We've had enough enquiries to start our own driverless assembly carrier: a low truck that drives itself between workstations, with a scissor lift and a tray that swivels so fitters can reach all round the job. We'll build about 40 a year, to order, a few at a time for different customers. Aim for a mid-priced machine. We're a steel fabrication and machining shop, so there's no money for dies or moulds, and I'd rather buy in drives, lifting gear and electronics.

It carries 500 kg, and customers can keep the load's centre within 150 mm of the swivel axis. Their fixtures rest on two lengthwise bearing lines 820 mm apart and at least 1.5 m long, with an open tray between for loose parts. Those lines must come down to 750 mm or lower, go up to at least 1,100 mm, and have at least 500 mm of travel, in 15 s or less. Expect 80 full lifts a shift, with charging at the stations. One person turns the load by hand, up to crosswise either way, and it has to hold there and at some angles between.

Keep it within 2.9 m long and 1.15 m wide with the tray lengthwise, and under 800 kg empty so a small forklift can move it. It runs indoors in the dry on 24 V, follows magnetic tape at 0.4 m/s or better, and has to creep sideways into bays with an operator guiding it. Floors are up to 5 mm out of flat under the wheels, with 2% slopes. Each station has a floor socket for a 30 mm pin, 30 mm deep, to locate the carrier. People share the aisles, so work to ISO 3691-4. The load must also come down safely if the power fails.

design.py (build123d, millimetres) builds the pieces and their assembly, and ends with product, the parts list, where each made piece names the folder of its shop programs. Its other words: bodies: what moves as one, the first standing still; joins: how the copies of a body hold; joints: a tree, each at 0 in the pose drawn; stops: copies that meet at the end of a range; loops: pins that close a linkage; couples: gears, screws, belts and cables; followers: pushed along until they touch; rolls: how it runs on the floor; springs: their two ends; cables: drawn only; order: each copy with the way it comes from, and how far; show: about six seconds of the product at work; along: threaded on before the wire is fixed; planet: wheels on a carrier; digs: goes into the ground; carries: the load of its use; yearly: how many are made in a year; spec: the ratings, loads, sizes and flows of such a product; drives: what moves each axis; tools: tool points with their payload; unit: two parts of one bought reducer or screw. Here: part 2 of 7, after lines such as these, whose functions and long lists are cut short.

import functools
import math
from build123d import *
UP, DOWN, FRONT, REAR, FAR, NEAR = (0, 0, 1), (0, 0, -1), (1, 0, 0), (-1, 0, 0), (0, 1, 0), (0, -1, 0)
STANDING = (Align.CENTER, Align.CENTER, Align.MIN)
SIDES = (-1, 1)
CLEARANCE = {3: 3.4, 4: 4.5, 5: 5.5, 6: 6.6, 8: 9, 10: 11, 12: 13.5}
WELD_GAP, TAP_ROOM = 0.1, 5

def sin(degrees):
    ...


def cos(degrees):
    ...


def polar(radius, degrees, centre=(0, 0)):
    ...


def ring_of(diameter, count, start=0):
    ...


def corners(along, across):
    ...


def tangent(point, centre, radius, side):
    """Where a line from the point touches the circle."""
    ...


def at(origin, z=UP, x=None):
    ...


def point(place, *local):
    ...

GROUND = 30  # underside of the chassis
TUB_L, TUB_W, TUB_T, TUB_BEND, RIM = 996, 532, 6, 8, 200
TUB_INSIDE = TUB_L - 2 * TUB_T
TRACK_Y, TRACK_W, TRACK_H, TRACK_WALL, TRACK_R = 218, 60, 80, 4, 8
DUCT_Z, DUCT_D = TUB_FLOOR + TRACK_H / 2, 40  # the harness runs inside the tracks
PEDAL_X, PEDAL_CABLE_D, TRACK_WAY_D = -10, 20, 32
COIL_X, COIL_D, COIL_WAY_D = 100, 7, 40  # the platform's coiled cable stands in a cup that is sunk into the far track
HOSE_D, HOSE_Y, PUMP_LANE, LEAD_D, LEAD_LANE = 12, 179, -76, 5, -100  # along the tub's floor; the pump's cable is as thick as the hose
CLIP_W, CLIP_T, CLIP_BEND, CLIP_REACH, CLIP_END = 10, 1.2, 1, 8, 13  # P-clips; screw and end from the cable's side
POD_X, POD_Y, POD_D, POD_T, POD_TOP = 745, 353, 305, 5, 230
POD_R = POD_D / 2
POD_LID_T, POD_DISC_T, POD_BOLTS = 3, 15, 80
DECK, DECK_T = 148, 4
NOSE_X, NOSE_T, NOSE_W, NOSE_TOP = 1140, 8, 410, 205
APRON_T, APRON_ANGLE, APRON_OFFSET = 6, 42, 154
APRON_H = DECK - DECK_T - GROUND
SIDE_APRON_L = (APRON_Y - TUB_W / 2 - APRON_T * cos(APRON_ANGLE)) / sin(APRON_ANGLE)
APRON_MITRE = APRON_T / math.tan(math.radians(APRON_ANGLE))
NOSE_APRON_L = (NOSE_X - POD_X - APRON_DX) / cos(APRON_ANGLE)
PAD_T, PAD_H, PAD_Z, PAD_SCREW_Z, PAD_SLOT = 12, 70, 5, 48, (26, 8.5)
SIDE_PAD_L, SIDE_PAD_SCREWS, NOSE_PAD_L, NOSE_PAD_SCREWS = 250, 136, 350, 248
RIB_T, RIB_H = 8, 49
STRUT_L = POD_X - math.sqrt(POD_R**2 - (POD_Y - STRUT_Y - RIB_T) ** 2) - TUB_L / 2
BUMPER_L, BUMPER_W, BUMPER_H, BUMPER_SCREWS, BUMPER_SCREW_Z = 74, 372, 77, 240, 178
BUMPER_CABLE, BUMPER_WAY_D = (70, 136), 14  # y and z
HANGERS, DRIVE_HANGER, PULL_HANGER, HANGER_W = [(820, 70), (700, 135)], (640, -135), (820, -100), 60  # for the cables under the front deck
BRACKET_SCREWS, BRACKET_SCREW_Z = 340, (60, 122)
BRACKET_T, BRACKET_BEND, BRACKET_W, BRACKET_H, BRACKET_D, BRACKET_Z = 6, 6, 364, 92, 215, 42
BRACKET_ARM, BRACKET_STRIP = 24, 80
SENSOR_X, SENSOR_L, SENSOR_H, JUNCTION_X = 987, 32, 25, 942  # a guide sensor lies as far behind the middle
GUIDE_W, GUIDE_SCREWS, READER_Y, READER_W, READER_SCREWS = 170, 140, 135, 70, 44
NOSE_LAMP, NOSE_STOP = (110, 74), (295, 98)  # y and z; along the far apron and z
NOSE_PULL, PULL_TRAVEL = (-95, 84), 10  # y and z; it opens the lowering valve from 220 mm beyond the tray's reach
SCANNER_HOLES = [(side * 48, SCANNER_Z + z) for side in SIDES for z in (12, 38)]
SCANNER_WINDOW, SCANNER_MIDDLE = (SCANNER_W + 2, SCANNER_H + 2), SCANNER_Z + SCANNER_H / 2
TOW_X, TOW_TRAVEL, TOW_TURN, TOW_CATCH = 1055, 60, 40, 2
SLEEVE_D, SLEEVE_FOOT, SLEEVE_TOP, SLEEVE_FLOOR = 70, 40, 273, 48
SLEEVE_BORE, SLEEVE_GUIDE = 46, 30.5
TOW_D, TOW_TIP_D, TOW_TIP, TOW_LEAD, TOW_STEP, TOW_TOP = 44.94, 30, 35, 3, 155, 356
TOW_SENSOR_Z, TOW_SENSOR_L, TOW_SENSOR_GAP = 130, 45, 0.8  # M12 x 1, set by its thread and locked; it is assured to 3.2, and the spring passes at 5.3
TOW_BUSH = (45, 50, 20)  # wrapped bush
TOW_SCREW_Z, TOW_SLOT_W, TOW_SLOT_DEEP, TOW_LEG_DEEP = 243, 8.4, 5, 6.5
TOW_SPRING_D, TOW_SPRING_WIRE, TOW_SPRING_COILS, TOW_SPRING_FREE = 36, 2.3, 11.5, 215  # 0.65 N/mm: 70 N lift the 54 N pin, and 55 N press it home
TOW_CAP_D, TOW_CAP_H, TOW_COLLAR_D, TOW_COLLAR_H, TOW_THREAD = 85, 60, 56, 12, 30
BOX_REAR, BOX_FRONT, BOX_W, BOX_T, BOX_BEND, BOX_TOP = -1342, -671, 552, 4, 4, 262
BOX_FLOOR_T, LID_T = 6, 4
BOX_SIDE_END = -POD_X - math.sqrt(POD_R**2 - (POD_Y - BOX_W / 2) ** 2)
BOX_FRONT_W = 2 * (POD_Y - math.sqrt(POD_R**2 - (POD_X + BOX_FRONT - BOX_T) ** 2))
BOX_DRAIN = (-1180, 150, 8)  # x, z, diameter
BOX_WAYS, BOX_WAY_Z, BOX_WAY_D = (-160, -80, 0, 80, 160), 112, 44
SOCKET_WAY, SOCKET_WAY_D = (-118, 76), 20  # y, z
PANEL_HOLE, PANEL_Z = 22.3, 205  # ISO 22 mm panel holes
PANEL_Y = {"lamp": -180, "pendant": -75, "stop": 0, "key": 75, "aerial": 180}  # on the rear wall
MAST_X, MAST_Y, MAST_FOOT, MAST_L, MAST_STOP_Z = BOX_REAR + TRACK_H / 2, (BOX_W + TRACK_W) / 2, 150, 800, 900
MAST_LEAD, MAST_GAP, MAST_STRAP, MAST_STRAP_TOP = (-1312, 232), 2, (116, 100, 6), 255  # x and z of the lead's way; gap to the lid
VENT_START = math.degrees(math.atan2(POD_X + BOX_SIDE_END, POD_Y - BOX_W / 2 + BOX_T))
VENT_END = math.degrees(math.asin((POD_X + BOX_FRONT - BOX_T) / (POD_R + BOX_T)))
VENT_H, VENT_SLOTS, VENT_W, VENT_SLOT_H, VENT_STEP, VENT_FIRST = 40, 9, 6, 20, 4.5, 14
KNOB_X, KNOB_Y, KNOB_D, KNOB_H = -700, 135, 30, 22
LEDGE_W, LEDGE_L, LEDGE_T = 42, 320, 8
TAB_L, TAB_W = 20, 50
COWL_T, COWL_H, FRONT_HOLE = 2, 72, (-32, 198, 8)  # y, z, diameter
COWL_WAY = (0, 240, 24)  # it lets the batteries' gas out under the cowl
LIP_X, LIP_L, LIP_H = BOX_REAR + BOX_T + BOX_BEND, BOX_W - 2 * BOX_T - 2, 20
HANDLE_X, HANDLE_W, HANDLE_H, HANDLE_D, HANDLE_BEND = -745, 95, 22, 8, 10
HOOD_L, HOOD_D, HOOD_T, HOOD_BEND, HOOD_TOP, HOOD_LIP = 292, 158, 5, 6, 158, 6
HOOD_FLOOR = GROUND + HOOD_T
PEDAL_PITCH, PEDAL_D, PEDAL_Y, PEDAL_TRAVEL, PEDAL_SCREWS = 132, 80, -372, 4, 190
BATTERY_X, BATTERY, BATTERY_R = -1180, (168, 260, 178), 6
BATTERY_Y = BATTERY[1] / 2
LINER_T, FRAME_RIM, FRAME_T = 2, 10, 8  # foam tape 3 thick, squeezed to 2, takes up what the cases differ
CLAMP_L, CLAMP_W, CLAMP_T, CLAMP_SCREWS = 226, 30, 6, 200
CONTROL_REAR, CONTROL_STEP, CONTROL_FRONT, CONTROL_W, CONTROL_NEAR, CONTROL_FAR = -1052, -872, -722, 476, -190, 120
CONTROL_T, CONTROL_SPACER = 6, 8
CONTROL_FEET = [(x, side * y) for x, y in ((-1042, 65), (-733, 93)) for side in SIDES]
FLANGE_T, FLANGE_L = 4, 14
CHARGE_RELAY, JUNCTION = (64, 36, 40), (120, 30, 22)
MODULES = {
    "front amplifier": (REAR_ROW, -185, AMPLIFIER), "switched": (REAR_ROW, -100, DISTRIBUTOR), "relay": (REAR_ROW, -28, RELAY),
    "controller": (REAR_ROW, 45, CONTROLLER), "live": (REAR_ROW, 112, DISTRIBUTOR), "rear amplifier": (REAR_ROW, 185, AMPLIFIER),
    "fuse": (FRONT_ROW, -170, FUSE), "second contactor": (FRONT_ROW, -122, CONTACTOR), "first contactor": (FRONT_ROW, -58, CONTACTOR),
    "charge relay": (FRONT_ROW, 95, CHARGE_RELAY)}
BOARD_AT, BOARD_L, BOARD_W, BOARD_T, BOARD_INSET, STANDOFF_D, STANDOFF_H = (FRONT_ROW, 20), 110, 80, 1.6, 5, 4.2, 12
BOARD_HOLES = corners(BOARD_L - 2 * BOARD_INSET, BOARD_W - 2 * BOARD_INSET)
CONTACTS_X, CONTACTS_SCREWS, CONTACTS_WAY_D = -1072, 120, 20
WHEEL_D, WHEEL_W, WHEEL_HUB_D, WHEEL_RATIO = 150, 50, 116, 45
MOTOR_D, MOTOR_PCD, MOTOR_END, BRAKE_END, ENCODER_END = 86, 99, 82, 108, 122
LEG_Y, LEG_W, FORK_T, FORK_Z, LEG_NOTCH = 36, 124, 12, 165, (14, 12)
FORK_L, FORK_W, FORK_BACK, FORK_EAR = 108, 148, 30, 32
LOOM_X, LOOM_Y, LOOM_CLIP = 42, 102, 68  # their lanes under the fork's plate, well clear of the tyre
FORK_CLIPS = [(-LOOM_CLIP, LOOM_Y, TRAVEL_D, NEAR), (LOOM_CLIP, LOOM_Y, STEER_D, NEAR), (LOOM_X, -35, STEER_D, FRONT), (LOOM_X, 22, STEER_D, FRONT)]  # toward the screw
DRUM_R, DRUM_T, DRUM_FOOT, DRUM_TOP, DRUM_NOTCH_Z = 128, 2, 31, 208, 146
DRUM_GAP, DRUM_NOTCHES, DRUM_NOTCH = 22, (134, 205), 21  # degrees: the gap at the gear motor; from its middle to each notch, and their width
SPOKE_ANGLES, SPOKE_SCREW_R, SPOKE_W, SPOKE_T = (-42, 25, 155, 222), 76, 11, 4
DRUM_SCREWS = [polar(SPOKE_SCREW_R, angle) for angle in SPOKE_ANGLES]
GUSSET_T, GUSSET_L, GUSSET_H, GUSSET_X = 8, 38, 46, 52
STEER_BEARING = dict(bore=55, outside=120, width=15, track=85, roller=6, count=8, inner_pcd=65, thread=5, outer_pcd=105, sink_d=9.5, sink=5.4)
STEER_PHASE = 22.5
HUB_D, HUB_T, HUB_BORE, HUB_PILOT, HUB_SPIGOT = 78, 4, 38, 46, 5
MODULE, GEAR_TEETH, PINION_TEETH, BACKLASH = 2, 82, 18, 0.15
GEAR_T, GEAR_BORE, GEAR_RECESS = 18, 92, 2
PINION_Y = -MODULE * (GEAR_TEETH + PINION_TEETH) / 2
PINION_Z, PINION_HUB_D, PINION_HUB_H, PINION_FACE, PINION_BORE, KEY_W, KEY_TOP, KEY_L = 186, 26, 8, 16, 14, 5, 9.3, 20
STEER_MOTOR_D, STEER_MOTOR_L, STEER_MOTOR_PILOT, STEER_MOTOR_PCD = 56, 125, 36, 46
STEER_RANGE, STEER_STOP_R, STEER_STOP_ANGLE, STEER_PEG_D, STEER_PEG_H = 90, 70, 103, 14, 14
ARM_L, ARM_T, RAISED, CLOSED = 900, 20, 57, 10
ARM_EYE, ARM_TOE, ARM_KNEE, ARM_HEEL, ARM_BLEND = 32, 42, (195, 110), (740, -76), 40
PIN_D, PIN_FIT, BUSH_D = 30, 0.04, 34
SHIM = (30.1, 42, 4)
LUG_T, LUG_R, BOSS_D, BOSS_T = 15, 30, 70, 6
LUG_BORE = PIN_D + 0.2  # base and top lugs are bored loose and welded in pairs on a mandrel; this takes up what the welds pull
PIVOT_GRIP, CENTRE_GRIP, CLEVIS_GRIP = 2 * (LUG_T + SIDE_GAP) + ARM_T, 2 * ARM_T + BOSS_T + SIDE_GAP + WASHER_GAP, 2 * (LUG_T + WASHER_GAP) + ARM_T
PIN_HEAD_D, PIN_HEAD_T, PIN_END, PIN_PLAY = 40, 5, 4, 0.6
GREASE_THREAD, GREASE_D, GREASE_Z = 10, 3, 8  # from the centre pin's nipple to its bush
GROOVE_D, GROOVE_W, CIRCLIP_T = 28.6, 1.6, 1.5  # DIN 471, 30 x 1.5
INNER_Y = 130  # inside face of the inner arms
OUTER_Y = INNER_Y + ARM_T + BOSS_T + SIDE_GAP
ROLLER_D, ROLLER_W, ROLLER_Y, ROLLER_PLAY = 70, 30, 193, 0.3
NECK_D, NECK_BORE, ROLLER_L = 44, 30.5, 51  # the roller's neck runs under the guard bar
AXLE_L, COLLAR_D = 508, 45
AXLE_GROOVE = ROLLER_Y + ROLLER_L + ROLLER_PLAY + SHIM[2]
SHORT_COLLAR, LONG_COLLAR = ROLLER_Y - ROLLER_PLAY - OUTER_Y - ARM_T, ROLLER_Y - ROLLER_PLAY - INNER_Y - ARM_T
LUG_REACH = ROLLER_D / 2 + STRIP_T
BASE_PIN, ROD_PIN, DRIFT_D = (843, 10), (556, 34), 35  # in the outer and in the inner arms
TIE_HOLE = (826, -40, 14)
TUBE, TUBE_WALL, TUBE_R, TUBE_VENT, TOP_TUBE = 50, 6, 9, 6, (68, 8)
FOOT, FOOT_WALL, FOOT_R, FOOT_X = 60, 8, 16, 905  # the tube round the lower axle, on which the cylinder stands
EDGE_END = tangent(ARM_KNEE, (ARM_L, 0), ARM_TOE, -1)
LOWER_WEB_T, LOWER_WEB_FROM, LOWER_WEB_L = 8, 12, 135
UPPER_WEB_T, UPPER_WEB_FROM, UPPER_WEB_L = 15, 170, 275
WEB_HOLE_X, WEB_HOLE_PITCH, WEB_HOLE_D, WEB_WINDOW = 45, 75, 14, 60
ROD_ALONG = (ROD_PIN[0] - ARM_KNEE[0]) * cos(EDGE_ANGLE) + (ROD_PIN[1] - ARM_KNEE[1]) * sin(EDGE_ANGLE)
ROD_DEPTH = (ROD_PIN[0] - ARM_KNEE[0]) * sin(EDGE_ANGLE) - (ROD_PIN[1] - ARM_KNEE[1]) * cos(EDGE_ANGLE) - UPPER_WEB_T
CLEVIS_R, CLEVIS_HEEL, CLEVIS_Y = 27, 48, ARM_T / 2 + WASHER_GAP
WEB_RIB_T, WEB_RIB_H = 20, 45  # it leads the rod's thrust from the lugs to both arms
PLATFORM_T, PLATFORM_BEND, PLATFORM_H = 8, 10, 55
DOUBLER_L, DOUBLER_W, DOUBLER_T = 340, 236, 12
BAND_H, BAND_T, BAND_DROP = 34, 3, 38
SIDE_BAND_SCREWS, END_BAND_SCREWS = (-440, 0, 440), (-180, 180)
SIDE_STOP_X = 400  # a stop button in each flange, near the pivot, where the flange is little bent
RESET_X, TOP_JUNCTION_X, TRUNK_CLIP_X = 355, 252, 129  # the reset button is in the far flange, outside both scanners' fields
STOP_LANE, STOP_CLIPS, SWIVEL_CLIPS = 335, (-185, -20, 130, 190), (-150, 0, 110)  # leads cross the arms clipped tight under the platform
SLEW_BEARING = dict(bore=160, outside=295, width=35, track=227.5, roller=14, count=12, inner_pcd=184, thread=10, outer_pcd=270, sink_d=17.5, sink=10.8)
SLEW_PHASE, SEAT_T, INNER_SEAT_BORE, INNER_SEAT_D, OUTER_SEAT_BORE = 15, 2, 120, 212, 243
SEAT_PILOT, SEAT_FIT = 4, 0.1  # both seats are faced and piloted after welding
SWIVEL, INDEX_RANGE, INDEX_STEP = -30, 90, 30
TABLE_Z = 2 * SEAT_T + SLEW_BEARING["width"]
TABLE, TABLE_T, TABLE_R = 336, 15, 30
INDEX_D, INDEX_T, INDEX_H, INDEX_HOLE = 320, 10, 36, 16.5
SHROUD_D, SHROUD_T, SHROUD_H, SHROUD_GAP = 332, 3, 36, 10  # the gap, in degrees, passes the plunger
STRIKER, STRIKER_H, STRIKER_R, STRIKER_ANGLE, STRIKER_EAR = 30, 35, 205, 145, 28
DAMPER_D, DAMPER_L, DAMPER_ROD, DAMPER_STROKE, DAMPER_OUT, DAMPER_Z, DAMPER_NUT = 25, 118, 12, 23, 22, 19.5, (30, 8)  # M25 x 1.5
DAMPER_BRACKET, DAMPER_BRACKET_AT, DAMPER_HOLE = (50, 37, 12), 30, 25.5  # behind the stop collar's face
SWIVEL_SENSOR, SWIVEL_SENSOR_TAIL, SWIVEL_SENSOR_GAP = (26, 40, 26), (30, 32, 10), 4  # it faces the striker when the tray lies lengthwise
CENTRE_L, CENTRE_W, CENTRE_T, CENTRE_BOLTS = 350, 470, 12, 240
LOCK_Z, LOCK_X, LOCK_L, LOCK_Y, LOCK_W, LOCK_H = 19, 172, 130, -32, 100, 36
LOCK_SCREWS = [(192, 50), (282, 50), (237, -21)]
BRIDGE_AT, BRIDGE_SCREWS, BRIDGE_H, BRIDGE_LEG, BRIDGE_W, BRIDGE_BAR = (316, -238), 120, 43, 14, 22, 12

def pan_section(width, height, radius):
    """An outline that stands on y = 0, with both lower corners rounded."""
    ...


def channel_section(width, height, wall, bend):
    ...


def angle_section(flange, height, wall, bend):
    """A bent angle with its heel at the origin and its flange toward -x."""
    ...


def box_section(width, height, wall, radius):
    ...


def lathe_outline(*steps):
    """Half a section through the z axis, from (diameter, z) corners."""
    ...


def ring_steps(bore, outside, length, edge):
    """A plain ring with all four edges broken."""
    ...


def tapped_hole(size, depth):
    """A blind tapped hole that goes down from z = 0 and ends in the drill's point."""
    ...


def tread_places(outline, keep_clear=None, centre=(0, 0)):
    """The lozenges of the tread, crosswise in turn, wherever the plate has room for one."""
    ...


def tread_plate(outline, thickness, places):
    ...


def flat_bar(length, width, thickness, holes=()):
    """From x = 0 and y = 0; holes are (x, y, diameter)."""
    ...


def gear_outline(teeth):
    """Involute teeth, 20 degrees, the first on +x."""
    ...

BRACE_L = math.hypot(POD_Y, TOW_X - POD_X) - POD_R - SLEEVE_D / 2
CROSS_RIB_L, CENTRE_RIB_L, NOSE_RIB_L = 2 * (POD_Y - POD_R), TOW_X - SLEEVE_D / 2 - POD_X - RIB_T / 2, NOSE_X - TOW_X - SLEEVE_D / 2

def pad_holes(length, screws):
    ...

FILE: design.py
def make_plain_apron():
    """Mitred to lie against the tub, and alike at both ends so that it fits either side."""
    with BuildPart() as apron:
        with BuildSketch(Plane.XZ):
            Polygon((-APRON_MITRE, 0), (SIDE_APRON_L + APRON_MITRE, 0), (SIDE_APRON_L, APRON_T), (0, APRON_T), align=None)
        extrude(amount=-APRON_H)
    return apron.part


def make_side_apron():
    with BuildPart() as apron:
        add(make_plain_apron())
        with Locations(*pad_holes(SIDE_APRON_L, SIDE_PAD_SCREWS)):
            Hole(6 / 2, APRON_T)  # M6
    return apron.part


def make_nose_apron():
    return flat_bar(NOSE_APRON_L, APRON_H, APRON_T, [(x, y, 6) for x, y in pad_holes(NOSE_APRON_L, NOSE_PAD_SCREWS)])  # M6


def make_stop_apron():
    """The far nose apron, which carries a stop button."""
    with BuildPart() as apron:
        add(make_nose_apron())
        with Locations((NOSE_STOP[0], NOSE_STOP[1] - GROUND)):
            Hole(PANEL_HOLE / 2)
    return apron.part


def sweeper_pad(length, screws):
    """Set close to the floor by its slots, it pushes feet and litter out of the wheels' way."""
    with BuildPart() as pad:
        with BuildSketch():
            with Locations((0, PAD_H / 2)):
                RectangleRounded(length, PAD_H, 2)
            with Locations(*[(side * screws / 2, PAD_SCREW_Z - PAD_Z - 4) for side in SIDES]):
                SlotOverall(*PAD_SLOT, rotation=90, mode=Mode.SUBTRACT)
        extrude(amount=PAD_T)
    return pad.part


def make_side_pad():
    return sweeper_pad(SIDE_PAD_L, SIDE_PAD_SCREWS)


def make_nose_pad():
    return sweeper_pad(NOSE_PAD_L, NOSE_PAD_SCREWS)


BUMPER_HOLES = [(side * BUMPER_SCREWS / 2, BUMPER_SCREW_Z) for side in SIDES]
BRACKET_HOLES = [(side * BRACKET_SCREWS / 2, z) for side in SIDES for z in BRACKET_SCREW_Z]


def make_nose_plate():
    rim = [(NOSE_W / 2, GROUND), (NOSE_W / 2, DECK), (BUMPER_W / 2, DECK + 20), (BUMPER_W / 2, NOSE_TOP)]
    with BuildPart() as plate:
        with BuildSketch():
            Polygon(*rim, *[(-y, z) for y, z in reversed(rim)], align=None)
            for places, diameter in ((BUMPER_HOLES, CLEARANCE[8]), (BRACKET_HOLES, CLEARANCE[6]), ([BUMPER_CABLE], BUMPER_WAY_D),
                                     ([NOSE_LAMP, NOSE_PULL], PANEL_HOLE), (SCANNER_HOLES, 4)):
                with Locations(*places):
                    Circle(diameter / 2, mode=Mode.SUBTRACT)
            with Locations((0, SCANNER_MIDDLE)):
                RectangleRounded(*SCANNER_WINDOW, 2, mode=Mode.SUBTRACT)
        extrude(amount=NOSE_T)
    return plate.part


def make_cross_rib():
    return flat_bar(CROSS_RIB_L, RIB_H, RIB_T)


def make_centre_rib():
    return flat_bar(CENTRE_RIB_L, RIB_H, RIB_T)


def make_nose_rib():
    return flat_bar(NOSE_RIB_L, RIB_H, RIB_T)


def make_brace_rib():
    return flat_bar(BRACE_L, RIB_H, RIB_T)


def make_pod_strut():
    """It carries the tub's wall on to a pod, under the deck."""
    return flat_bar(STRUT_L, APRON_H, RIB_T)


def make_cable_hanger():
    """Origin in its eye; its top is welded under the deck."""
    with BuildPart() as hanger:
        with BuildSketch():
            Circle(HANGER_W / 2)
            Rectangle(HANGER_W, DECK - DECK_T - DUCT_Z, align=(Align.CENTER, Align.MIN))
            Circle(DUCT_D / 2, mode=Mode.SUBTRACT)
        extrude(amount=TUB_T)
    return hanger.part


SENSOR_SCREWS = [side * GUIDE_SCREWS / 2 for side in SIDES] + [READER_Y + side * READER_SCREWS / 2 for side in SIDES]
JUNCTION_SCREWS = [side * (JUNCTION[0] + FLANGE_L) / 2 for side in SIDES]


def bracket_window():
    with BuildSketch() as window:
        with Locations((BRACKET_STRIP - BRACKET_D, 0)):
            RectangleRounded(2 * BRACKET_D, BRACKET_W - 2 * BRACKET_ARM, 10, align=(Align.MIN, Align.CENTER))
    return window.sketch


def make_sensor_bracket():
    """Its arms reach back past the scanner and the pin's sleeve."""
    with BuildPart() as bracket:
        extrude(Plane.XZ * angle_section(BRACKET_D, BRACKET_H, BRACKET_T, BRACKET_BEND), BRACKET_W / 2, both=True)
        extrude(bracket_window(), BRACKET_H, UP, mode=Mode.SUBTRACT)
        with Locations(*[at((0, y, z - BRACKET_Z), FRONT) for y, z in BRACKET_HOLES]):
            Hole(6 / 2, BRACKET_T)  # M6
        with Locations(*[(SENSOR_X - NOSE_X, y) for y in SENSOR_SCREWS]):
            Hole(CLEARANCE[5] / 2, BRACKET_T)
        with Locations(*[(JUNCTION_X - NOSE_X, y) for y in JUNCTION_SCREWS]):
            Hole(5 / 2, BRACKET_T)  # M5
    return bracket.part


SLEEVE_STEPS = [(SLEEVE_GUIDE, SLEEVE_FOOT), (SLEEVE_D - 2, SLEEVE_FOOT), (SLEEVE_D, SLEEVE_FOOT + 1), (SLEEVE_D, SLEEVE_TOP - 1), (SLEEVE_D - 2, SLEEVE_TOP),
                (TOW_BUSH[1] + 1, SLEEVE_TOP), (TOW_BUSH[1], SLEEVE_TOP - 0.5), (TOW_BUSH[1], SLEEVE_TOP - TOW_BUSH[2]), (SLEEVE_BORE, SLEEVE_TOP - TOW_BUSH[2]),
                (SLEEVE_BORE, SLEEVE_FLOOR), (SLEEVE_GUIDE, SLEEVE_FLOOR)]


def make_pin_sleeve():
    with BuildPart() as sleeve:
        revolve(lathe_outline(*SLEEVE_STEPS), Axis.Z)
        with Locations(at((0, -SLEEVE_D / 2, TOW_SCREW_Z), NEAR)):
            Hole(8 / 2, SLEEVE_D / 4)  # M8
        with Locations(at((-SLEEVE_D / 2, 0, TOW_SENSOR_Z), REAR)):
            Hole(12 / 2, SLEEVE_D / 4)  # M12 x 1
    return sleeve.part


TOW_STEPS = [(0, TOW_TIP), (TOW_TIP_D - 2 * TOW_LEAD, TOW_TIP), (TOW_TIP_D, TOW_TIP + TOW_LEAD), (TOW_TIP_D, TOW_STEP), (TOW_D - 2, TOW_STEP), (TOW_D, TOW_STEP + 1),
             (TOW_D, TOW_TOP - 1), (TOW_D - 2, TOW_TOP), (0, TOW_TOP)]
TOW_LEG = (TOW_D / 2 - TOW_SLOT_DEEP) * sin(TOW_TURN)


def make_front_pin():
    with BuildPart() as pin:
        revolve(lathe_outline(*TOW_STEPS), Axis.Z)
        with Locations((0, 0, TOW_TOP)):
            add(tapped_hole(12, TOW_THREAD), mode=Mode.SUBTRACT)
        with BuildSketch(Plane.XZ.offset(TOW_D / 2 - TOW_SLOT_DEEP)):
            with Locations((0, TOW_SCREW_Z + TOW_TRAVEL / 2)):
                SlotOverall(TOW_TRAVEL + 8, TOW_SLOT_W, rotation=90)  # its ends meet the M8 screw
        extrude(amount=TOW_SLOT_DEEP, mode=Mode.SUBTRACT)
        with BuildSketch(Plane.XZ.rotated((0, 0, -TOW_TURN)).offset(TOW_D / 2 - TOW_LEG_DEEP)):  # the bayonet's leg and its catch
            with Locations((TOW_LEG / 2, TOW_SCREW_Z + TOW_TRAVEL)):
                SlotCenterToCenter(TOW_LEG, TOW_SLOT_W)
            with Locations((0, TOW_SCREW_Z + TOW_TRAVEL - TOW_CATCH / 2)):
                SlotCenterToCenter(TOW_CATCH, TOW_SLOT_W, rotation=90)
        extrude(amount=TOW_LEG_DEEP, mode=Mode.SUBTRACT)
    return pin.part


CAP_SINK_D = 27
CAP_STEPS = [(CLEARANCE[12], 0), (TOW_COLLAR_D - 2, 0), (TOW_COLLAR_D, 1), (TOW_COLLAR_D, TOW_COLLAR_H), (TOW_CAP_D - 4, TOW_COLLAR_H), (TOW_CAP_D, TOW_COLLAR_H + 2),
             (TOW_CAP_D, TOW_CAP_H - 2), (TOW_CAP_D - 4, TOW_CAP_H), (CAP_SINK_D, TOW_CAP_H), (CLEARANCE[12], TOW_CAP_H - (CAP_SINK_D - CLEARANCE[12]) / 2)]


def make_pin_cap():
    with BuildPart() as cap:
        revolve(lathe_outline(*CAP_STEPS), Axis.Z)
    return cap.part


def coil_spring(outside, wire, fitted):
    with BuildPart() as spring:
        Cylinder(outside / 2, fitted, align=STANDING)
        Hole(outside / 2 - wire)
    return spring.part


def make_pin_spring():
    return coil_spring(TOW_SPRING_D, TOW_SPRING_WIRE, TOW_STEP - SLEEVE_FLOOR)


def make_box_shell():
    with BuildPart() as shell:
        extrude(Plane((BOX_REAR, 0, 0), NEAR, UP) * channel_section(BOX_W, BOX_SIDE_END - BOX_REAR, BOX_T, BOX_BEND), BOX_TOP - GROUND)
        with Locations(*[at((BOX_REAR, y, PANEL_Z - GROUND), REAR) for y in PANEL_Y.values()]):
            Hole(PANEL_HOLE / 2, BOX_T)
        with BuildSketch(Plane.YZ.offset(BOX_REAR)):
            with Locations((0, SCANNER_MIDDLE - GROUND)):
                RectangleRounded(*SCANNER_WINDOW, 2)
            with Locations(*[(y, z - GROUND) for y, z in SCANNER_HOLES]):
                Circle(4 / 2)  # M4
        extrude(amount=BOX_T, mode=Mode.SUBTRACT)
        with Locations(at((BOX_DRAIN[0], 0, BOX_DRAIN[1] - GROUND), NEAR)):
            Hole(BOX_DRAIN[2] / 2, BOX_W)
        with Locations(at((MAST_LEAD[0], BOX_W / 2, MAST_LEAD[1] - GROUND), FAR)):
            Hole(SOCKET_WAY_D / 2, BOX_T)
    return shell.part


def make_stop_mast():
    """Origin in the middle of its foot."""
    with BuildPart() as mast:
        extrude(box_section(TRACK_H, TRACK_W, TRACK_WALL, TRACK_R), MAST_L)
        with Locations(at((-TRACK_H / 2, 0, MAST_STOP_Z - MAST_FOOT), REAR)):
            Hole(PANEL_HOLE / 2, TRACK_WALL)
        with Locations(at((MAST_LEAD[0] - MAST_X, -TRACK_W / 2, MAST_LEAD[1] - MAST_FOOT), NEAR)):
            Hole(TRACK_WAY_D / 2, TRACK_WALL)
    return mast.part


def make_mast_strap():
    """It ties the mast to the box's rear wall."""
    return flat_bar(*MAST_STRAP)


def make_box_front():
    ways = [*[(y, BOX_WAY_Z, BOX_WAY_D) for y in BOX_WAYS], (*SOCKET_WAY, SOCKET_WAY_D), COWL_WAY, FRONT_HOLE]
    return flat_bar(BOX_FRONT_W, BOX_TOP - GROUND, BOX_T, [(BOX_FRONT_W / 2 + y, z - GROUND, d) for y, z, d in ways])


def make_vent_cowl():
    """Half a tube, open below and roofed by the lid's tab; the arc starts on +x."""
    outside, bore = 2 * TAB_L, 2 * (TAB_L - COWL_T)
    with BuildPart() as cowl:
        revolve(lathe_outline((bore, 0), (outside, 0), (outside, COWL_H), (bore, COWL_H)), Axis.Z, 180)
    return cowl.part


FRAME_HOLES = corners(CLAMP_SCREWS, 2 * BATTERY_Y)
CLAMP_HOLES = [(BATTERY_X + x, y) for x, y in FRAME_HOLES]
CONTACTS_HOLES = [(CONTACTS_X, side * CONTACTS_SCREWS / 2) for side in SIDES]


def make_box_floor():
    with BuildPart() as floor:
        with BuildSketch():
            with Locations(Location((BOX_REAR + BOX_T, 0), -90)):
                add(pan_section(BOX_W - 2 * BOX_T, BOX_FRONT - BOX_REAR - 2 * BOX_T, BOX_BEND + 1))
            with Locations(*[(-POD_X, side * POD_Y) for side in SIDES]):
                Circle(POD_R + WELD_GAP, mode=Mode.SUBTRACT)
            for places, diameter in ((CLAMP_HOLES, CLEARANCE[10]), (CONTROL_FEET, 6), (CONTACTS_HOLES, CLEARANCE[6]), ([(CONTACTS_X, 0)], CONTACTS_WAY_D)):
                with Locations(*places):
                    Circle(diameter / 2, mode=Mode.SUBTRACT)
            with Locations((-SENSOR_X, 0)):
                RectangleRounded(SENSOR_L + 4, GUIDE_W + 4, 3, mode=Mode.SUBTRACT)  # the rear guide sensor hangs through it
        extrude(amount=BOX_FLOOR_T)
    return floor.part


def make_vent_strip():
    """It closes the box above a rear pod; the arc starts on +x."""
    with BuildPart() as strip:
        revolve(lathe_outline((POD_D, -VENT_H / 2), (POD_D + 2 * BOX_T, -VENT_H / 2), (POD_D + 2 * BOX_T, VENT_H / 2), (POD_D, VENT_H / 2)), Axis.Z,
            VENT_END - VENT_START)
        with BuildSketch(*[Plane.YZ.rotated((0, 0, VENT_FIRST + k * VENT_STEP)) for k in range(VENT_SLOTS)]):
            SlotOverall(VENT_SLOT_H, VENT_W, rotation=90)
        extrude(amount=POD_D, mode=Mode.SUBTRACT)
    return strip.part


LEDGE_HOLES = [(KNOB_X - BOX_FRONT + BOX_T + LEDGE_W, LEDGE_L / 2 + side * KNOB_Y) for side in SIDES]


def make_lid_ledge():
    return flat_bar(LEDGE_W, LEDGE_L, LEDGE_T, [(x, y, 8) for x, y in LEDGE_HOLES])  # M8


def lid_outline():
    with BuildSketch() as outline:
        with Locations((BOX_REAR, 0)):
            Rectangle(BOX_FRONT - BOX_REAR, BOX_W, align=(Align.MIN, Align.CENTER))
        with Locations((BOX_FRONT, 0)):
            Rectangle(2 * TAB_L, TAB_W)
        with Locations((MAST_X, MAST_Y)):
            Rectangle(TRACK_H + 2 * MAST_GAP, TRACK_W + 2 * MAST_GAP, mode=Mode.SUBTRACT)
        with Locations(*[(-POD_X, side * POD_Y) for side in SIDES]):
            Circle(POD_R, mode=Mode.SUBTRACT)
        with Locations(*[(KNOB_X, side * KNOB_Y) for side in SIDES]):
            Circle(CLEARANCE[8] / 2, mode=Mode.SUBTRACT)
        with Locations(*[(HANDLE_X, side * HANDLE_W / 2) for side in SIDES]):
            Circle(HANDLE_D / 2 + 0.1, mode=Mode.SUBTRACT)
    return outline.sketch


def lid_tread():
    with BuildSketch() as fittings:
        with Locations(*[(KNOB_X, side * KNOB_Y) for side in SIDES]):
            Circle(KNOB_D / 2 - 3)
        with Locations((HANDLE_X, 0)):
            Rectangle(2 * HANDLE_D, HANDLE_W + 2 * HANDLE_D)
        with Locations(*[(-POD_X, side * POD_Y) for side in SIDES]):
            Circle(POD_R + 2)
    return tread_places(lid_outline(), fittings.sketch, (BOX_REAR + 5, 0))


def make_lid():
    return tread_plate(lid_outline(), LID_T, lid_tread())


def make_lid_lip():
    """It keeps the lid on the box's walls while the knobs are out."""
    return flat_bar(LIP_L, LIP_H, LID_T)


def make_lid_handle():
    with BuildPart() as handle:
        with BuildLine(Plane.YZ) as path:
            FilletPolyline((-HANDLE_W / 2, 0), (-HANDLE_W / 2, HANDLE_H + LID_T), (HANDLE_W / 2, HANDLE_H + LID_T), (HANDLE_W / 2, 0), radius=HANDLE_BEND)
        with BuildSketch():
            with Locations((0, -HANDLE_W / 2)):
                Circle(HANDLE_D / 2)
        sweep(path=path.line)
    return handle.part


def make_hood():
    with BuildPart() as hood:
        extrude(Plane.XZ * channel_section(HOOD_L, HOOD_TOP - HOOD_FLOOR, HOOD_T, HOOD_BEND), HOOD_D / 2, both=True)
    return hood.part


def make_hood_floor():
    """Its back edge is welded to the tub's round."""
    length = HOOD_L + 2 * HOOD_LIP
    return flat_bar(length, HOOD_D + HOOD_LIP + 3.2, HOOD_T, [((length + side * PEDAL_SCREWS) / 2, PEDAL_Y + TUB_W / 2 + HOOD_D + HOOD_LIP,
        CLEARANCE[5]) for side in SIDES])


def round_batteries(margin):
    with BuildSketch() as outline:
        RectangleRounded(BATTERY[0] + 2 * margin, 2 * BATTERY[1] + 2 * margin, BATTERY_R + margin)
    return outline.sketch


def make_battery_frame():
    with BuildPart() as frame:
        with BuildSketch():
            add(round_batteries(FRAME_RIM))
            with GridLocations(0, 2 * BATTERY_Y, 1, 2):
                RectangleRounded(CLAMP_L, CLAMP_W, 8)
            add(round_batteries(LINER_T), mode=Mode.SUBTRACT)
            with Locations(*FRAME_HOLES):
                Circle(8 / 2, mode=Mode.SUBTRACT)  # M8
        extrude(amount=FRAME_T)
    return frame.part


def make_battery_clamp():
    return flat_bar(CLAMP_L, CLAMP_W, CLAMP_T, [((CLAMP_L + side * CLAMP_SCREWS) / 2, CLAMP_W / 2, CLEARANCE[8]) for side in SIDES])


MODULE_HOLES = [(x + side * (size[0] + FLANGE_L) / 2, y) for x, y, size in MODULES.values() for side in SIDES]
STANDOFF_HOLES = [(BOARD_AT[0] + x, BOARD_AT[1] + y) for x, y in BOARD_HOLES]
GUIDE_HOLES, GUIDE_SINK_D = [(-SENSOR_X, side * GUIDE_SCREWS / 2) for side in SIDES], 11.2  # ISO 10642, M5


def make_control_plate():
    with BuildPart() as plate:
        with BuildSketch() as outline:
            Polygon((CONTROL_REAR, -CONTROL_W / 2), (CONTROL_STEP, -CONTROL_W / 2), (CONTROL_STEP, CONTROL_NEAR), (CONTROL_FRONT, CONTROL_NEAR),
                    (CONTROL_FRONT, CONTROL_FAR), (CONTROL_STEP, CONTROL_FAR), (CONTROL_STEP, CONTROL_W / 2), (CONTROL_REAR, CONTROL_W / 2), align=None)
            fillet(outline.vertices(), 6)
            for places, diameter in ((CONTROL_FEET, CLEARANCE[6]), (MODULE_HOLES, 5), (STANDOFF_HOLES, STANDOFF_D)):
                with Locations(*places):
                    Circle(diameter / 2, mode=Mode.SUBTRACT)
        extrude(amount=CONTROL_T)
        with Locations(*[(x, y, CONTROL_T) for x, y in GUIDE_HOLES]):
            CounterSinkHole(CLEARANCE[5] / 2, GUIDE_SINK_D / 2, counter_sink_angle=90)
    return plate.part


def make_lift_board():
    with BuildPart() as board:
        with BuildSketch():
            Rectangle(BOARD_L, BOARD_W)
            with Locations(*BOARD_HOLES):
                Circle(3.2 / 2, mode=Mode.SUBTRACT)
        extrude(amount=BOARD_T)
    return board.part


# ---------------------------------------------------------------- steered drive unit

HUB_HOLES = ring_of(STEER_BEARING["inner_pcd"], STEER_BEARING["count"], STEER_PHASE)
GEAR_HOLES = ring_of(STEER_BEARING["outer_pcd"], STEER_BEARING["count"], STEER_PHASE)
STEER_MOTOR_HOLES = ring_of(STEER_MOTOR_PCD, 3, -90)
STEER_STOPS = [polar(STEER_STOP_R, 90 + side * STEER_STOP_ANGLE) for side in SIDES]
MOTOR_HOLES = ring_of(MOTOR_PCD, 6)


def clip_screw(x, y, d, toward):
    return (x + toward[0] * (d / 2 + CLIP_REACH), y + toward[1] * (d / 2 + CLIP_REACH))


FORK_CLIP_HOLES = [clip_screw(*clip) for clip in FORK_CLIPS]


def fork_plate_outline():
    ear, shoulder = (0, PINION_Y), (FORK_W / 2, -FORK_BACK)
    touch = tangent(shoulder, ear, FORK_EAR, -1)
    with BuildSketch() as outline:
        with BuildLine():
            FilletPolyline(touch, shoulder, (shoulder[0], FORK_L), (-shoulder[0], FORK_L), (-shoulder[0], shoulder[1]), (-touch[0], touch[1]), radius=8)
            ThreePointArc((-touch[0], touch[1]), (0, PINION_Y - FORK_EAR), touch)
        make_face()
    return outline.sketch


def make_fork_plate():
    with BuildPart() as plate:
        extrude(fork_plate_outline(), FORK_T, UP)
        Hole(HUB_PILOT / 2)
        with Locations(*HUB_HOLES):
            Hole(CLEARANCE[5] / 2)
        with Locations(*FORK_CLIP_HOLES, *DRUM_SCREWS):
            Hole(4 / 2)  # M4
        with Locations((0, PINION_Y)):
            Hole(STEER_MOTOR_PILOT / 2)
            with Locations(*STEER_MOTOR_HOLES):
                Hole(CLEARANCE[5] / 2)
    return plate.part


def make_cable_drum():
    """It turns with the fork, and makes a smooth channel with the pod's wall and shelf, in which both cables roll. The arc starts on +x."""
    def band(foot):
        return lathe_outline((2 * (DRUM_R - DRUM_T), foot), (2 * DRUM_R, foot), (2 * DRUM_R, DRUM_TOP), (2 * (DRUM_R - DRUM_T), DRUM_TOP))

    with BuildPart() as drum:
        revolve(band(DRUM_FOOT), Axis.Z, 360 - DRUM_GAP)
        for angle in DRUM_NOTCHES:
            revolve(band(DRUM_NOTCH_Z).rotate(Axis.Z, angle - DRUM_GAP / 2), Axis.Z, DRUM_NOTCH, mode=Mode.SUBTRACT)  # a cable comes out here
    return drum.part


def make_drum_spoke():
    """Origin on the steering axis."""
    with BuildPart() as spoke:
        with BuildSketch():
            SlotCenterPoint((DRUM_R, 0), (SPOKE_SCREW_R, 0), SPOKE_W)
            Circle(DRUM_R - DRUM_T - WELD_GAP, mode=Mode.INTERSECT)
            with Locations((SPOKE_SCREW_R, 0)):
                Circle(CLEARANCE[4] / 2, mode=Mode.SUBTRACT)
        extrude(amount=SPOKE_T)
    return spoke.part


def make_steering_peg():
    """It meets a screw's head just beyond each end of the steering range, so that the cables' loops can't be pulled out."""
    with BuildPart() as peg:
        Cylinder(STEER_PEG_D / 2, STEER_PEG_H, align=STANDING)
    return peg.part


def make_fork_leg():
    """Origin on the wheel's axis."""
    top = FORK_Z - WHEEL_D / 2
    with BuildPart() as leg:
        with BuildSketch():
            Circle(LEG_W / 2)
            Rectangle(LEG_W, top, align=(Align.CENTER, Align.MIN))
            with Locations((-LOOM_X, top)):
                RectangleRounded(LEG_NOTCH[0], 2 * LEG_NOTCH[1], 5, mode=Mode.SUBTRACT)  # the steering motor's cable passes here
        extrude(amount=FORK_T)
        Hole(MOTOR_D / 2)
        with Locations(*MOTOR_HOLES):
            Hole(CLEARANCE[6] / 2)
    return leg.part


def make_fork_gusset():
    with BuildPart() as gusset:
        with BuildSketch():
            Polygon((0, 0), (0, -GUSSET_H), (6, -GUSSET_H), (GUSSET_L, -6), (GUSSET_L, 0), align=None)
        extrude(amount=GUSSET_T)
    return gusset.part


HUB_FIT = 0.04
HUB_STEPS = [(HUB_BORE + 3, -HUB_SPIGOT), (HUB_PILOT - HUB_FIT - 1, -HUB_SPIGOT), (HUB_PILOT - HUB_FIT, 0.5 - HUB_SPIGOT), (HUB_PILOT - HUB_FIT, 0), (HUB_D, 0),
    (HUB_D, HUB_T),
             (STEER_BEARING["bore"] - HUB_FIT, HUB_T), (STEER_BEARING["bore"] - HUB_FIT, HUB_T + HUB_SPIGOT - 0.5),
             (STEER_BEARING["bore"] - HUB_FIT - 1, HUB_T + HUB_SPIGOT),
             (HUB_BORE + 3, HUB_T + HUB_SPIGOT), (HUB_BORE, HUB_T + HUB_SPIGOT - 1.5), (HUB_BORE, 1.5 - HUB_SPIGOT)]


def make_steering_hub():
    """It centres the fork in the bearing."""
    with BuildPart() as hub:
        revolve(lathe_outline(*HUB_STEPS), Axis.Z)
        with Locations(*HUB_HOLES):
            Hole(CLEARANCE[5] / 2)
    return hub.part


def make_steering_gear():
    with BuildPart() as gear:
        extrude(gear_outline(GEAR_TEETH), GEAR_T, UP)
        Hole(GEAR_BORE / 2)
        Cylinder(STEER_BEARING["outside"] / 2, GEAR_RECESS, align=STANDING, mode=Mode.SUBTRACT)  # centres the bearing
        for places, thread in ((GEAR_HOLES, 5), (corners(POD_BOLTS, POD_BOLTS), 10), (STEER_STOPS, 8)):
            with Locations(*places):
                Hole(thread / 2)
    return gear.part


def make_steering_pinion():
    with BuildPart() as pinion:
        extrude(Pos(0, 0, PINION_HUB_H) * gear_outline(PINION_TEETH), PINION_FACE, UP)
        Cylinder(PINION_HUB_D / 2, PINION_HUB_H, align=STANDING)
        Hole(PINION_BORE / 2)
        Box(KEY_TOP, KEY_W, PINION_HUB_H + PINION_FACE, align=(Align.MIN, Align.CENTER, Align.MIN), mode=Mode.SUBTRACT)  # DIN 6885 keyway
        with Locations(at((0, PINION_HUB_D / 2, PINION_HUB_H / 2), FAR)):
            Hole(4 / 2, PINION_HUB_D / 2)  # M4
    return pinion.part


# ---------------------------------------------------------------- scissor


def arm_outline():
    """From the pinned end along +x to the roller; the knee stands out toward +y."""
    eye, toe = (0, 0), (ARM_L, 0)
    back = [tangent(ARM_KNEE, eye, ARM_EYE, 1), ARM_KNEE, EDGE_END]
    belly = [tangent(ARM_HEEL, toe, ARM_TOE, 1), ARM_HEEL, tangent(ARM_HEEL, eye, ARM_EYE, -1)]
    with BuildSketch() as outline:
        with BuildLine():
            FilletPolyline(*back, radius=ARM_BLEND)
            ThreePointArc(back[2], (ARM_L + ARM_TOE, 0), belly[0])
            FilletPolyline(*belly, radius=ARM_BLEND)
            ThreePointArc(belly[2], (-ARM_EYE, 0), back[0])
        make_face()
    return outline.sketch


INNER_BORES = [(0, 0, BUSH_D), (ARM_L / 2, 0, PIN_D), (ARM_L, 0, PIN_D)]
OUTER_BORES = [(0, 0, BUSH_D), (ARM_L / 2, 0, BUSH_D), (ARM_L, 0, PIN_D)]


def scissor_arm(holes):
    with BuildPart() as arm:
        extrude(arm_outline(), ARM_T, UP)
        for x, y, diameter in holes:
            with Locations((x, y)):
                Hole(diameter / 2)
    return arm.part


def make_inner_arm():
    return scissor_arm([*INNER_BORES, (*ROD_PIN, DRIFT_D)])


def make_outer_arm():
    return scissor_arm([*OUTER_BORES, (*BASE_PIN, DRIFT_D), TIE_HOLE])


def make_centre_boss():
    with BuildPart() as boss:
        Cylinder(BOSS_D / 2, BOSS_T, align=STANDING)
        Hole(PIN_D / 2)
    return boss.part


def make_lower_web():
    return flat_bar(LOWER_WEB_L, 2 * INNER_Y, LOWER_WEB_T)


def make_upper_web():
    with BuildPart() as web:
        with BuildSketch():
            Rectangle(UPPER_WEB_L, 2 * INNER_Y, align=(Align.MIN, Align.CENTER))
            with Locations((WEB_HOLE_X, 0)):
                with GridLocations(0, WEB_HOLE_PITCH, 1, 3):
                    Circle(WEB_HOLE_D / 2, mode=Mode.SUBTRACT)
            with Locations((ROD_ALONG - UPPER_WEB_FROM, 0)):
                RectangleRounded(WEB_WINDOW, 2 * CLEVIS_Y, 4, mode=Mode.SUBTRACT)  # room for the rod's eye
        extrude(amount=UPPER_WEB_T)
    return web.part


def make_web_rib():
    return flat_bar(WEB_RIB_T, 2 * INNER_Y, WEB_RIB_H)

def make_rod_lug():
    """Origin in the pin; its back lies under the upper web, and its heel butts on the rib."""
    heel = (-CLEVIS_HEEL, ROD_DEPTH - WEB_RIB_H)
    touch = tangent(heel, (0, 0), CLEVIS_R, 1)
    with BuildPart() as lug:
        with BuildSketch():
            with BuildLine():
                Polyline((CLEVIS_R, 0), (CLEVIS_R, ROD_DEPTH), (-CLEVIS_HEEL, ROD_DEPTH), heel, touch)
                ThreePointArc(touch, polar(CLEVIS_R, -45), (CLEVIS_R, 0))
            make_face()
            Circle(PIN_D / 2, mode=Mode.SUBTRACT)
        extrude(amount=LUG_T, dir=UP)
    return lug.part


def make_barrel_lug():
    """Origin in the pin; it is coped to the foot tube."""
    tube, flat = (FOOT_X - BASE_PIN[0], -BASE_PIN[1]), FOOT / 2 - FOOT_R
    upper, lower = [polar(FOOT_R, side * 135, (tube[0] - flat, tube[1] + side * flat)) for side in (1, -1)]
    rim = [tangent(upper, (0, 0), CLEVIS_R, 1), upper, lower, tangent(lower, (0, 0), CLEVIS_R, -1)]
    with BuildPart() as lug:
        with BuildSketch():
            with BuildLine():
                Polyline(*rim)
                ThreePointArc(rim[3], (-CLEVIS_R, 0), rim[0])
            make_face()
            with Locations(tube):
                RectangleRounded(FOOT, FOOT, FOOT_R, mode=Mode.SUBTRACT)
            Circle(PIN_D / 2, mode=Mode.SUBTRACT)
        extrude(amount=LUG_T, dir=UP)
    return lug.part


def make_foot_tube():
    with BuildPart() as tube:
        extrude(box_section(FOOT, FOOT, FOOT_WALL, FOOT_R), OUTER_Y, both=True)
    return tube.part


def make_cross_tube():
    with BuildPart() as tube:
        extrude(box_section(TUBE, TUBE, TUBE_WALL, TUBE_R), OUTER_Y, both=True)
        with Locations(at((TUBE / 2, 0, 0), FRONT)):
            Hole(TUBE_VENT / 2, TUBE_WALL)
    return tube.part


def pin_groove(grip):
    return grip + SHIM[2] + PIN_PLAY


def pin_steps(diameter, grip):
    groove = pin_groove(grip)
    end = groove + GROOVE_W + PIN_END
    return [(0, -PIN_HEAD_T), (PIN_HEAD_D - 2, -PIN_HEAD_T), (PIN_HEAD_D, 1 - PIN_HEAD_T), (PIN_HEAD_D, 0), (diameter, 0), (diameter, groove),
            (GROOVE_D, groove), (GROOVE_D, groove + GROOVE_W), (diameter, groove + GROOVE_W), (diameter, end - 1), (PIN_D - 2, end), (0, end)]


def headed_pin(grip):
    with BuildPart() as pin:
        revolve(lathe_outline(*pin_steps(PIN_D - PIN_FIT, grip)), Axis.Z)
    return pin.part


def make_pivot_pin():
    return headed_pin(PIVOT_GRIP)


def make_cylinder_pin():
    return headed_pin(CLEVIS_GRIP)


def make_centre_pin():
    with BuildPart() as pin:
        add(headed_pin(CENTRE_GRIP))
        with Locations(at((0, 0, -PIN_HEAD_T), DOWN)):
            add(tapped_hole(6, GREASE_THREAD), mode=Mode.SUBTRACT)
        with Locations(at((PIN_D / 2, 0, GREASE_Z), FRONT)):
            Hole(GREASE_D / 2, PIN_D / 2)
    return pin.part


def make_axle():
    d = PIN_D - PIN_FIT
    half = [(d, AXLE_GROOVE), (GROOVE_D, AXLE_GROOVE), (GROOVE_D, AXLE_GROOVE + GROOVE_W), (d, AXLE_GROOVE + GROOVE_W), (d, AXLE_L / 2 - 1), (PIN_D - 2, AXLE_L / 2),
        (0, AXLE_L / 2)]
    with BuildPart() as axle:
        revolve(lathe_outline(*half, *[(d, -z) for d, z in reversed(half)]), Axis.Z)
    return axle.part


ROLLER_STEPS = [(BUSH_D + 1, 0), (ROLLER_D - 2, 0), (ROLLER_D, 1), (ROLLER_D, ROLLER_W - 1), (ROLLER_D - 2, ROLLER_W), (NECK_D, ROLLER_W), (NECK_D, ROLLER_L - 1),
    (NECK_D - 2, ROLLER_L),
                (NECK_BORE, ROLLER_L), (NECK_BORE, ROLLER_W), (BUSH_D, ROLLER_W), (BUSH_D, 0.5)]


def make_roller():
    with BuildPart() as roller:
        revolve(lathe_outline(*ROLLER_STEPS), Axis.Z)
    return roller.part


COLLAR_BORE, COLLAR_SCREW = PIN_D + 0.1, SHORT_COLLAR / 2


def set_collar(length):
    with BuildPart() as collar:
        revolve(lathe_outline(*ring_steps(COLLAR_BORE, COLLAR_D, length, 0.5)), Axis.Z)
        with Locations(at((COLLAR_D / 2, 0, length - COLLAR_SCREW), FRONT)):
            Hole(5 / 2, COLLAR_D / 2)  # M5
    return collar.part


def make_short_collar():
    return set_collar(SHORT_COLLAR)


def make_long_collar():
    return set_collar(LONG_COLLAR)


# ---------------------------------------------------------------- platform, swivel and lock

INNER_RING_HOLES = ring_of(SLEW_BEARING["inner_pcd"], SLEW_BEARING["count"], SLEW_PHASE)
OUTER_RING_HOLES = ring_of(SLEW_BEARING["outer_pcd"], SLEW_BEARING["count"], SLEW_PHASE)
BRIDGE_HOLES = [(BRIDGE_AT[0] + side * BRIDGE_SCREWS / 2, BRIDGE_AT[1]) for side in SIDES]
SWIVEL_SENSOR_AT = Location(polar(STRIKER_R + STRIKER / 2 + SWIVEL_SENSOR_GAP + SWIVEL_SENSOR[1] / 2, STRIKER_ANGLE), STRIKER_ANGLE - 90)
SWIVEL_SENSOR_HOLES, SWIVEL_LEAD = [(side * 9, 30) for side in SIDES], point(SWIVEL_SENSOR_AT, 0, 46, 0)[:2]
SENSOR_FEET = [point(SWIVEL_SENSOR_AT, x, y, 0)[:2] for x, y in SWIVEL_SENSOR_HOLES]
TOP_CLIPS = [*[(STOP_LANE, y, LEAD_D, REAR) for y in STOP_CLIPS], *[(x, SWIVEL_LEAD[1], LEAD_D, FAR) for x in SWIVEL_CLIPS], (TRUNK_CLIP_X, TRACK_Y, COIL_D, FAR)]
TOP_THREADS = [*[(TOP_JUNCTION_X + x, TRACK_Y, 5) for x in JUNCTION_SCREWS], *[(x, y, 4) for x, y in SENSOR_FEET],
               *[(*clip_screw(*clip), 4) for clip in TOP_CLIPS]]
SWIVEL_WAY_D = 8


def make_platform():
    """Drawn as it is bent, top face down; turned over, y changes its sign."""
    with BuildPart() as platform:
        extrude(Plane.YZ * channel_section(TUB_W, PLATFORM_H, PLATFORM_T, PLATFORM_BEND), TUB_INSIDE / 2, both=True)
        for places, thread in ((INNER_RING_HOLES, 10), (LOCK_SCREWS, 8), (BRIDGE_HOLES, 6)):
            with Locations(*[(x, -y) for x, y in places]):
                Hole(CLEARANCE[thread] / 2, PLATFORM_T)
        with Locations(*[at((x, 0, BAND_DROP), NEAR) for x in SIDE_BAND_SCREWS]):
            Hole(6 / 2, TUB_W)  # M6
        with Locations(at((SIDE_STOP_X, 0, BAND_DROP), NEAR)):
            Hole(PANEL_HOLE / 2, TUB_W)
        with Locations(at((RESET_X, -TUB_W / 2, BAND_DROP), NEAR)):
            Hole(PANEL_HOLE / 2, PLATFORM_T)
        for x, y, diameter in (*TOP_THREADS, (*SWIVEL_LEAD, SWIVEL_WAY_D)):
            with Locations((x, -y)):
                Hole(diameter / 2, PLATFORM_T)
    return platform.part


def make_platform_end():
    with BuildPart() as end:
        with BuildSketch():
            add(pan_section(TUB_W, PLATFORM_H, PLATFORM_BEND + PLATFORM_T))
            with Locations(*[(y, BAND_DROP) for y in END_BAND_SCREWS]):
                Circle(6 / 2, mode=Mode.SUBTRACT)  # M6
        extrude(amount=TUB_T)
    return end.part


def make_doubler():
    with BuildPart() as doubler:
        with BuildSketch():
            RectangleRounded(DOUBLER_L, DOUBLER_W, 20)
            with Locations(*INNER_RING_HOLES):
                Circle(CLEARANCE[10] / 2, mode=Mode.SUBTRACT)
        extrude(amount=DOUBLER_T)
    return doubler.part


def make_top_lug():
    with BuildPart() as lug:
        with BuildSketch():
            Circle(LUG_R)
            Rectangle(2 * LUG_R, LUG_REACH, align=(Align.CENTER, Align.MIN))
            Circle(LUG_BORE / 2, mode=Mode.SUBTRACT)
        extrude(amount=LUG_T)
    return lug.part


def skirt_band(length, screws):
    with BuildPart() as band:
        with BuildSketch():
            RectangleRounded(length, BAND_H, 2)
            with Locations(*[(x, 0) for x in screws]):
                Circle(CLEARANCE[6] / 2, mode=Mode.SUBTRACT)
        extrude(amount=BAND_T)
    return band.part


def make_side_band():
    with BuildPart() as band:
        add(skirt_band(TUB_L, SIDE_BAND_SCREWS))
        with Locations((SIDE_STOP_X, 0)):
            Hole(PANEL_HOLE / 2)
    return band.part


def make_reset_band():
    """The far band, which also carries the reset button."""
    with BuildPart() as band:
        add(make_side_band())
        with Locations((RESET_X, 0)):
            Hole(PANEL_HOLE / 2)
    return band.part


def make_end_band():
    return skirt_band(TUB_W, END_BAND_SCREWS)


def ring_seat(bore, outside, holes, thickness):
    """A seat as it is welded on, before it is faced."""
    with BuildPart() as seat:
        with BuildSketch():
            Circle(outside / 2)
            Circle(bore / 2, mode=Mode.SUBTRACT)
            with Locations(*holes):
                Circle(CLEARANCE[10] / 2, mode=Mode.SUBTRACT)
        extrude(amount=thickness)
    return seat.part


SEAT_STOCK = SEAT_T + SEAT_PILOT
INNER_PILOT, OUTER_PILOT, OUTER_SEAT_D = SLEW_BEARING["bore"] - SEAT_FIT, SLEW_BEARING["outside"] + SEAT_FIT, INDEX_D - 2 * INDEX_T - 2 * WELD_GAP


def make_inner_seat():
    """Its spigot centres the inner ring, and its land keeps the outer ring free."""
    with BuildPart() as seat:
        add(ring_seat(INNER_SEAT_BORE, INNER_SEAT_D, INNER_RING_HOLES, SEAT_T))
        add(make_ring(INNER_SEAT_BORE, INNER_PILOT, SEAT_STOCK))
    return seat.part


def make_outer_seat():
    """Drawn upside down; its lip centres the outer ring."""
    with BuildPart() as seat:
        add(ring_seat(OUTER_SEAT_BORE, OUTER_SEAT_D, OUTER_RING_HOLES, SEAT_STOCK))
        with Locations((0, 0, SEAT_STOCK)):
            Hole(OUTER_PILOT / 2, SEAT_PILOT)
    return seat.part


CORNER_BOLTS, MIDDLE_BOLTS, STRIKER_AT = corners(CENTRE_BOLTS, CENTRE_BOLTS), ring_of(CENTRE_BOLTS, 4), polar(STRIKER_R, STRIKER_ANGLE)


def make_turntable():
    with BuildPart() as table:
        with BuildSketch():
            RectangleRounded(TABLE, TABLE, TABLE_R)
            with Locations(STRIKER_AT):
                Circle(STRIKER_EAR)
        extrude(amount=TABLE_T)
        with Locations(*OUTER_RING_HOLES, *MIDDLE_BOLTS):
            Hole(10 / 2)  # M10
        with Locations(*CORNER_BOLTS):
            Hole(12 / 2)  # M12
    return table.part


def make_swivel_striker():
    with BuildPart() as striker:
        Box(STRIKER, STRIKER, STRIKER_H, align=STANDING)
    return striker.part


def make_damper_bracket():
    return flat_bar(*DAMPER_BRACKET, [(DAMPER_BRACKET[0] / 2, DAMPER_Z, DAMPER_HOLE)])


INDEX_ANGLES = range(-INDEX_RANGE, INDEX_RANGE + 1, INDEX_STEP)
INDEX_HOLE_Z = LOCK_Z - TABLE_Z + INDEX_H


def make_index_ring():
    with BuildPart() as ring:
        with BuildSketch():
            Circle(INDEX_D / 2)
            Circle(INDEX_D / 2 - INDEX_T, mode=Mode.SUBTRACT)
        extrude(amount=INDEX_H)
        with Locations(*[at((*polar(INDEX_D / 2, a), INDEX_HOLE_Z), (cos(a), sin(a), 0)) for a in INDEX_ANGLES]):
            Hole(INDEX_HOLE / 2, 2 * INDEX_T)
    return ring.part


def make_ring_shroud():
    """It keeps fingers out of the index holes; the arc starts on +x."""
    with BuildPart() as shroud:
        revolve(lathe_outline((SHROUD_D - 2 * SHROUD_T, 0), (SHROUD_D, 0), (SHROUD_D, SHROUD_H), (SHROUD_D - 2 * SHROUD_T, SHROUD_H)), Axis.Z, 360 - SHROUD_GAP)
    return shroud.part
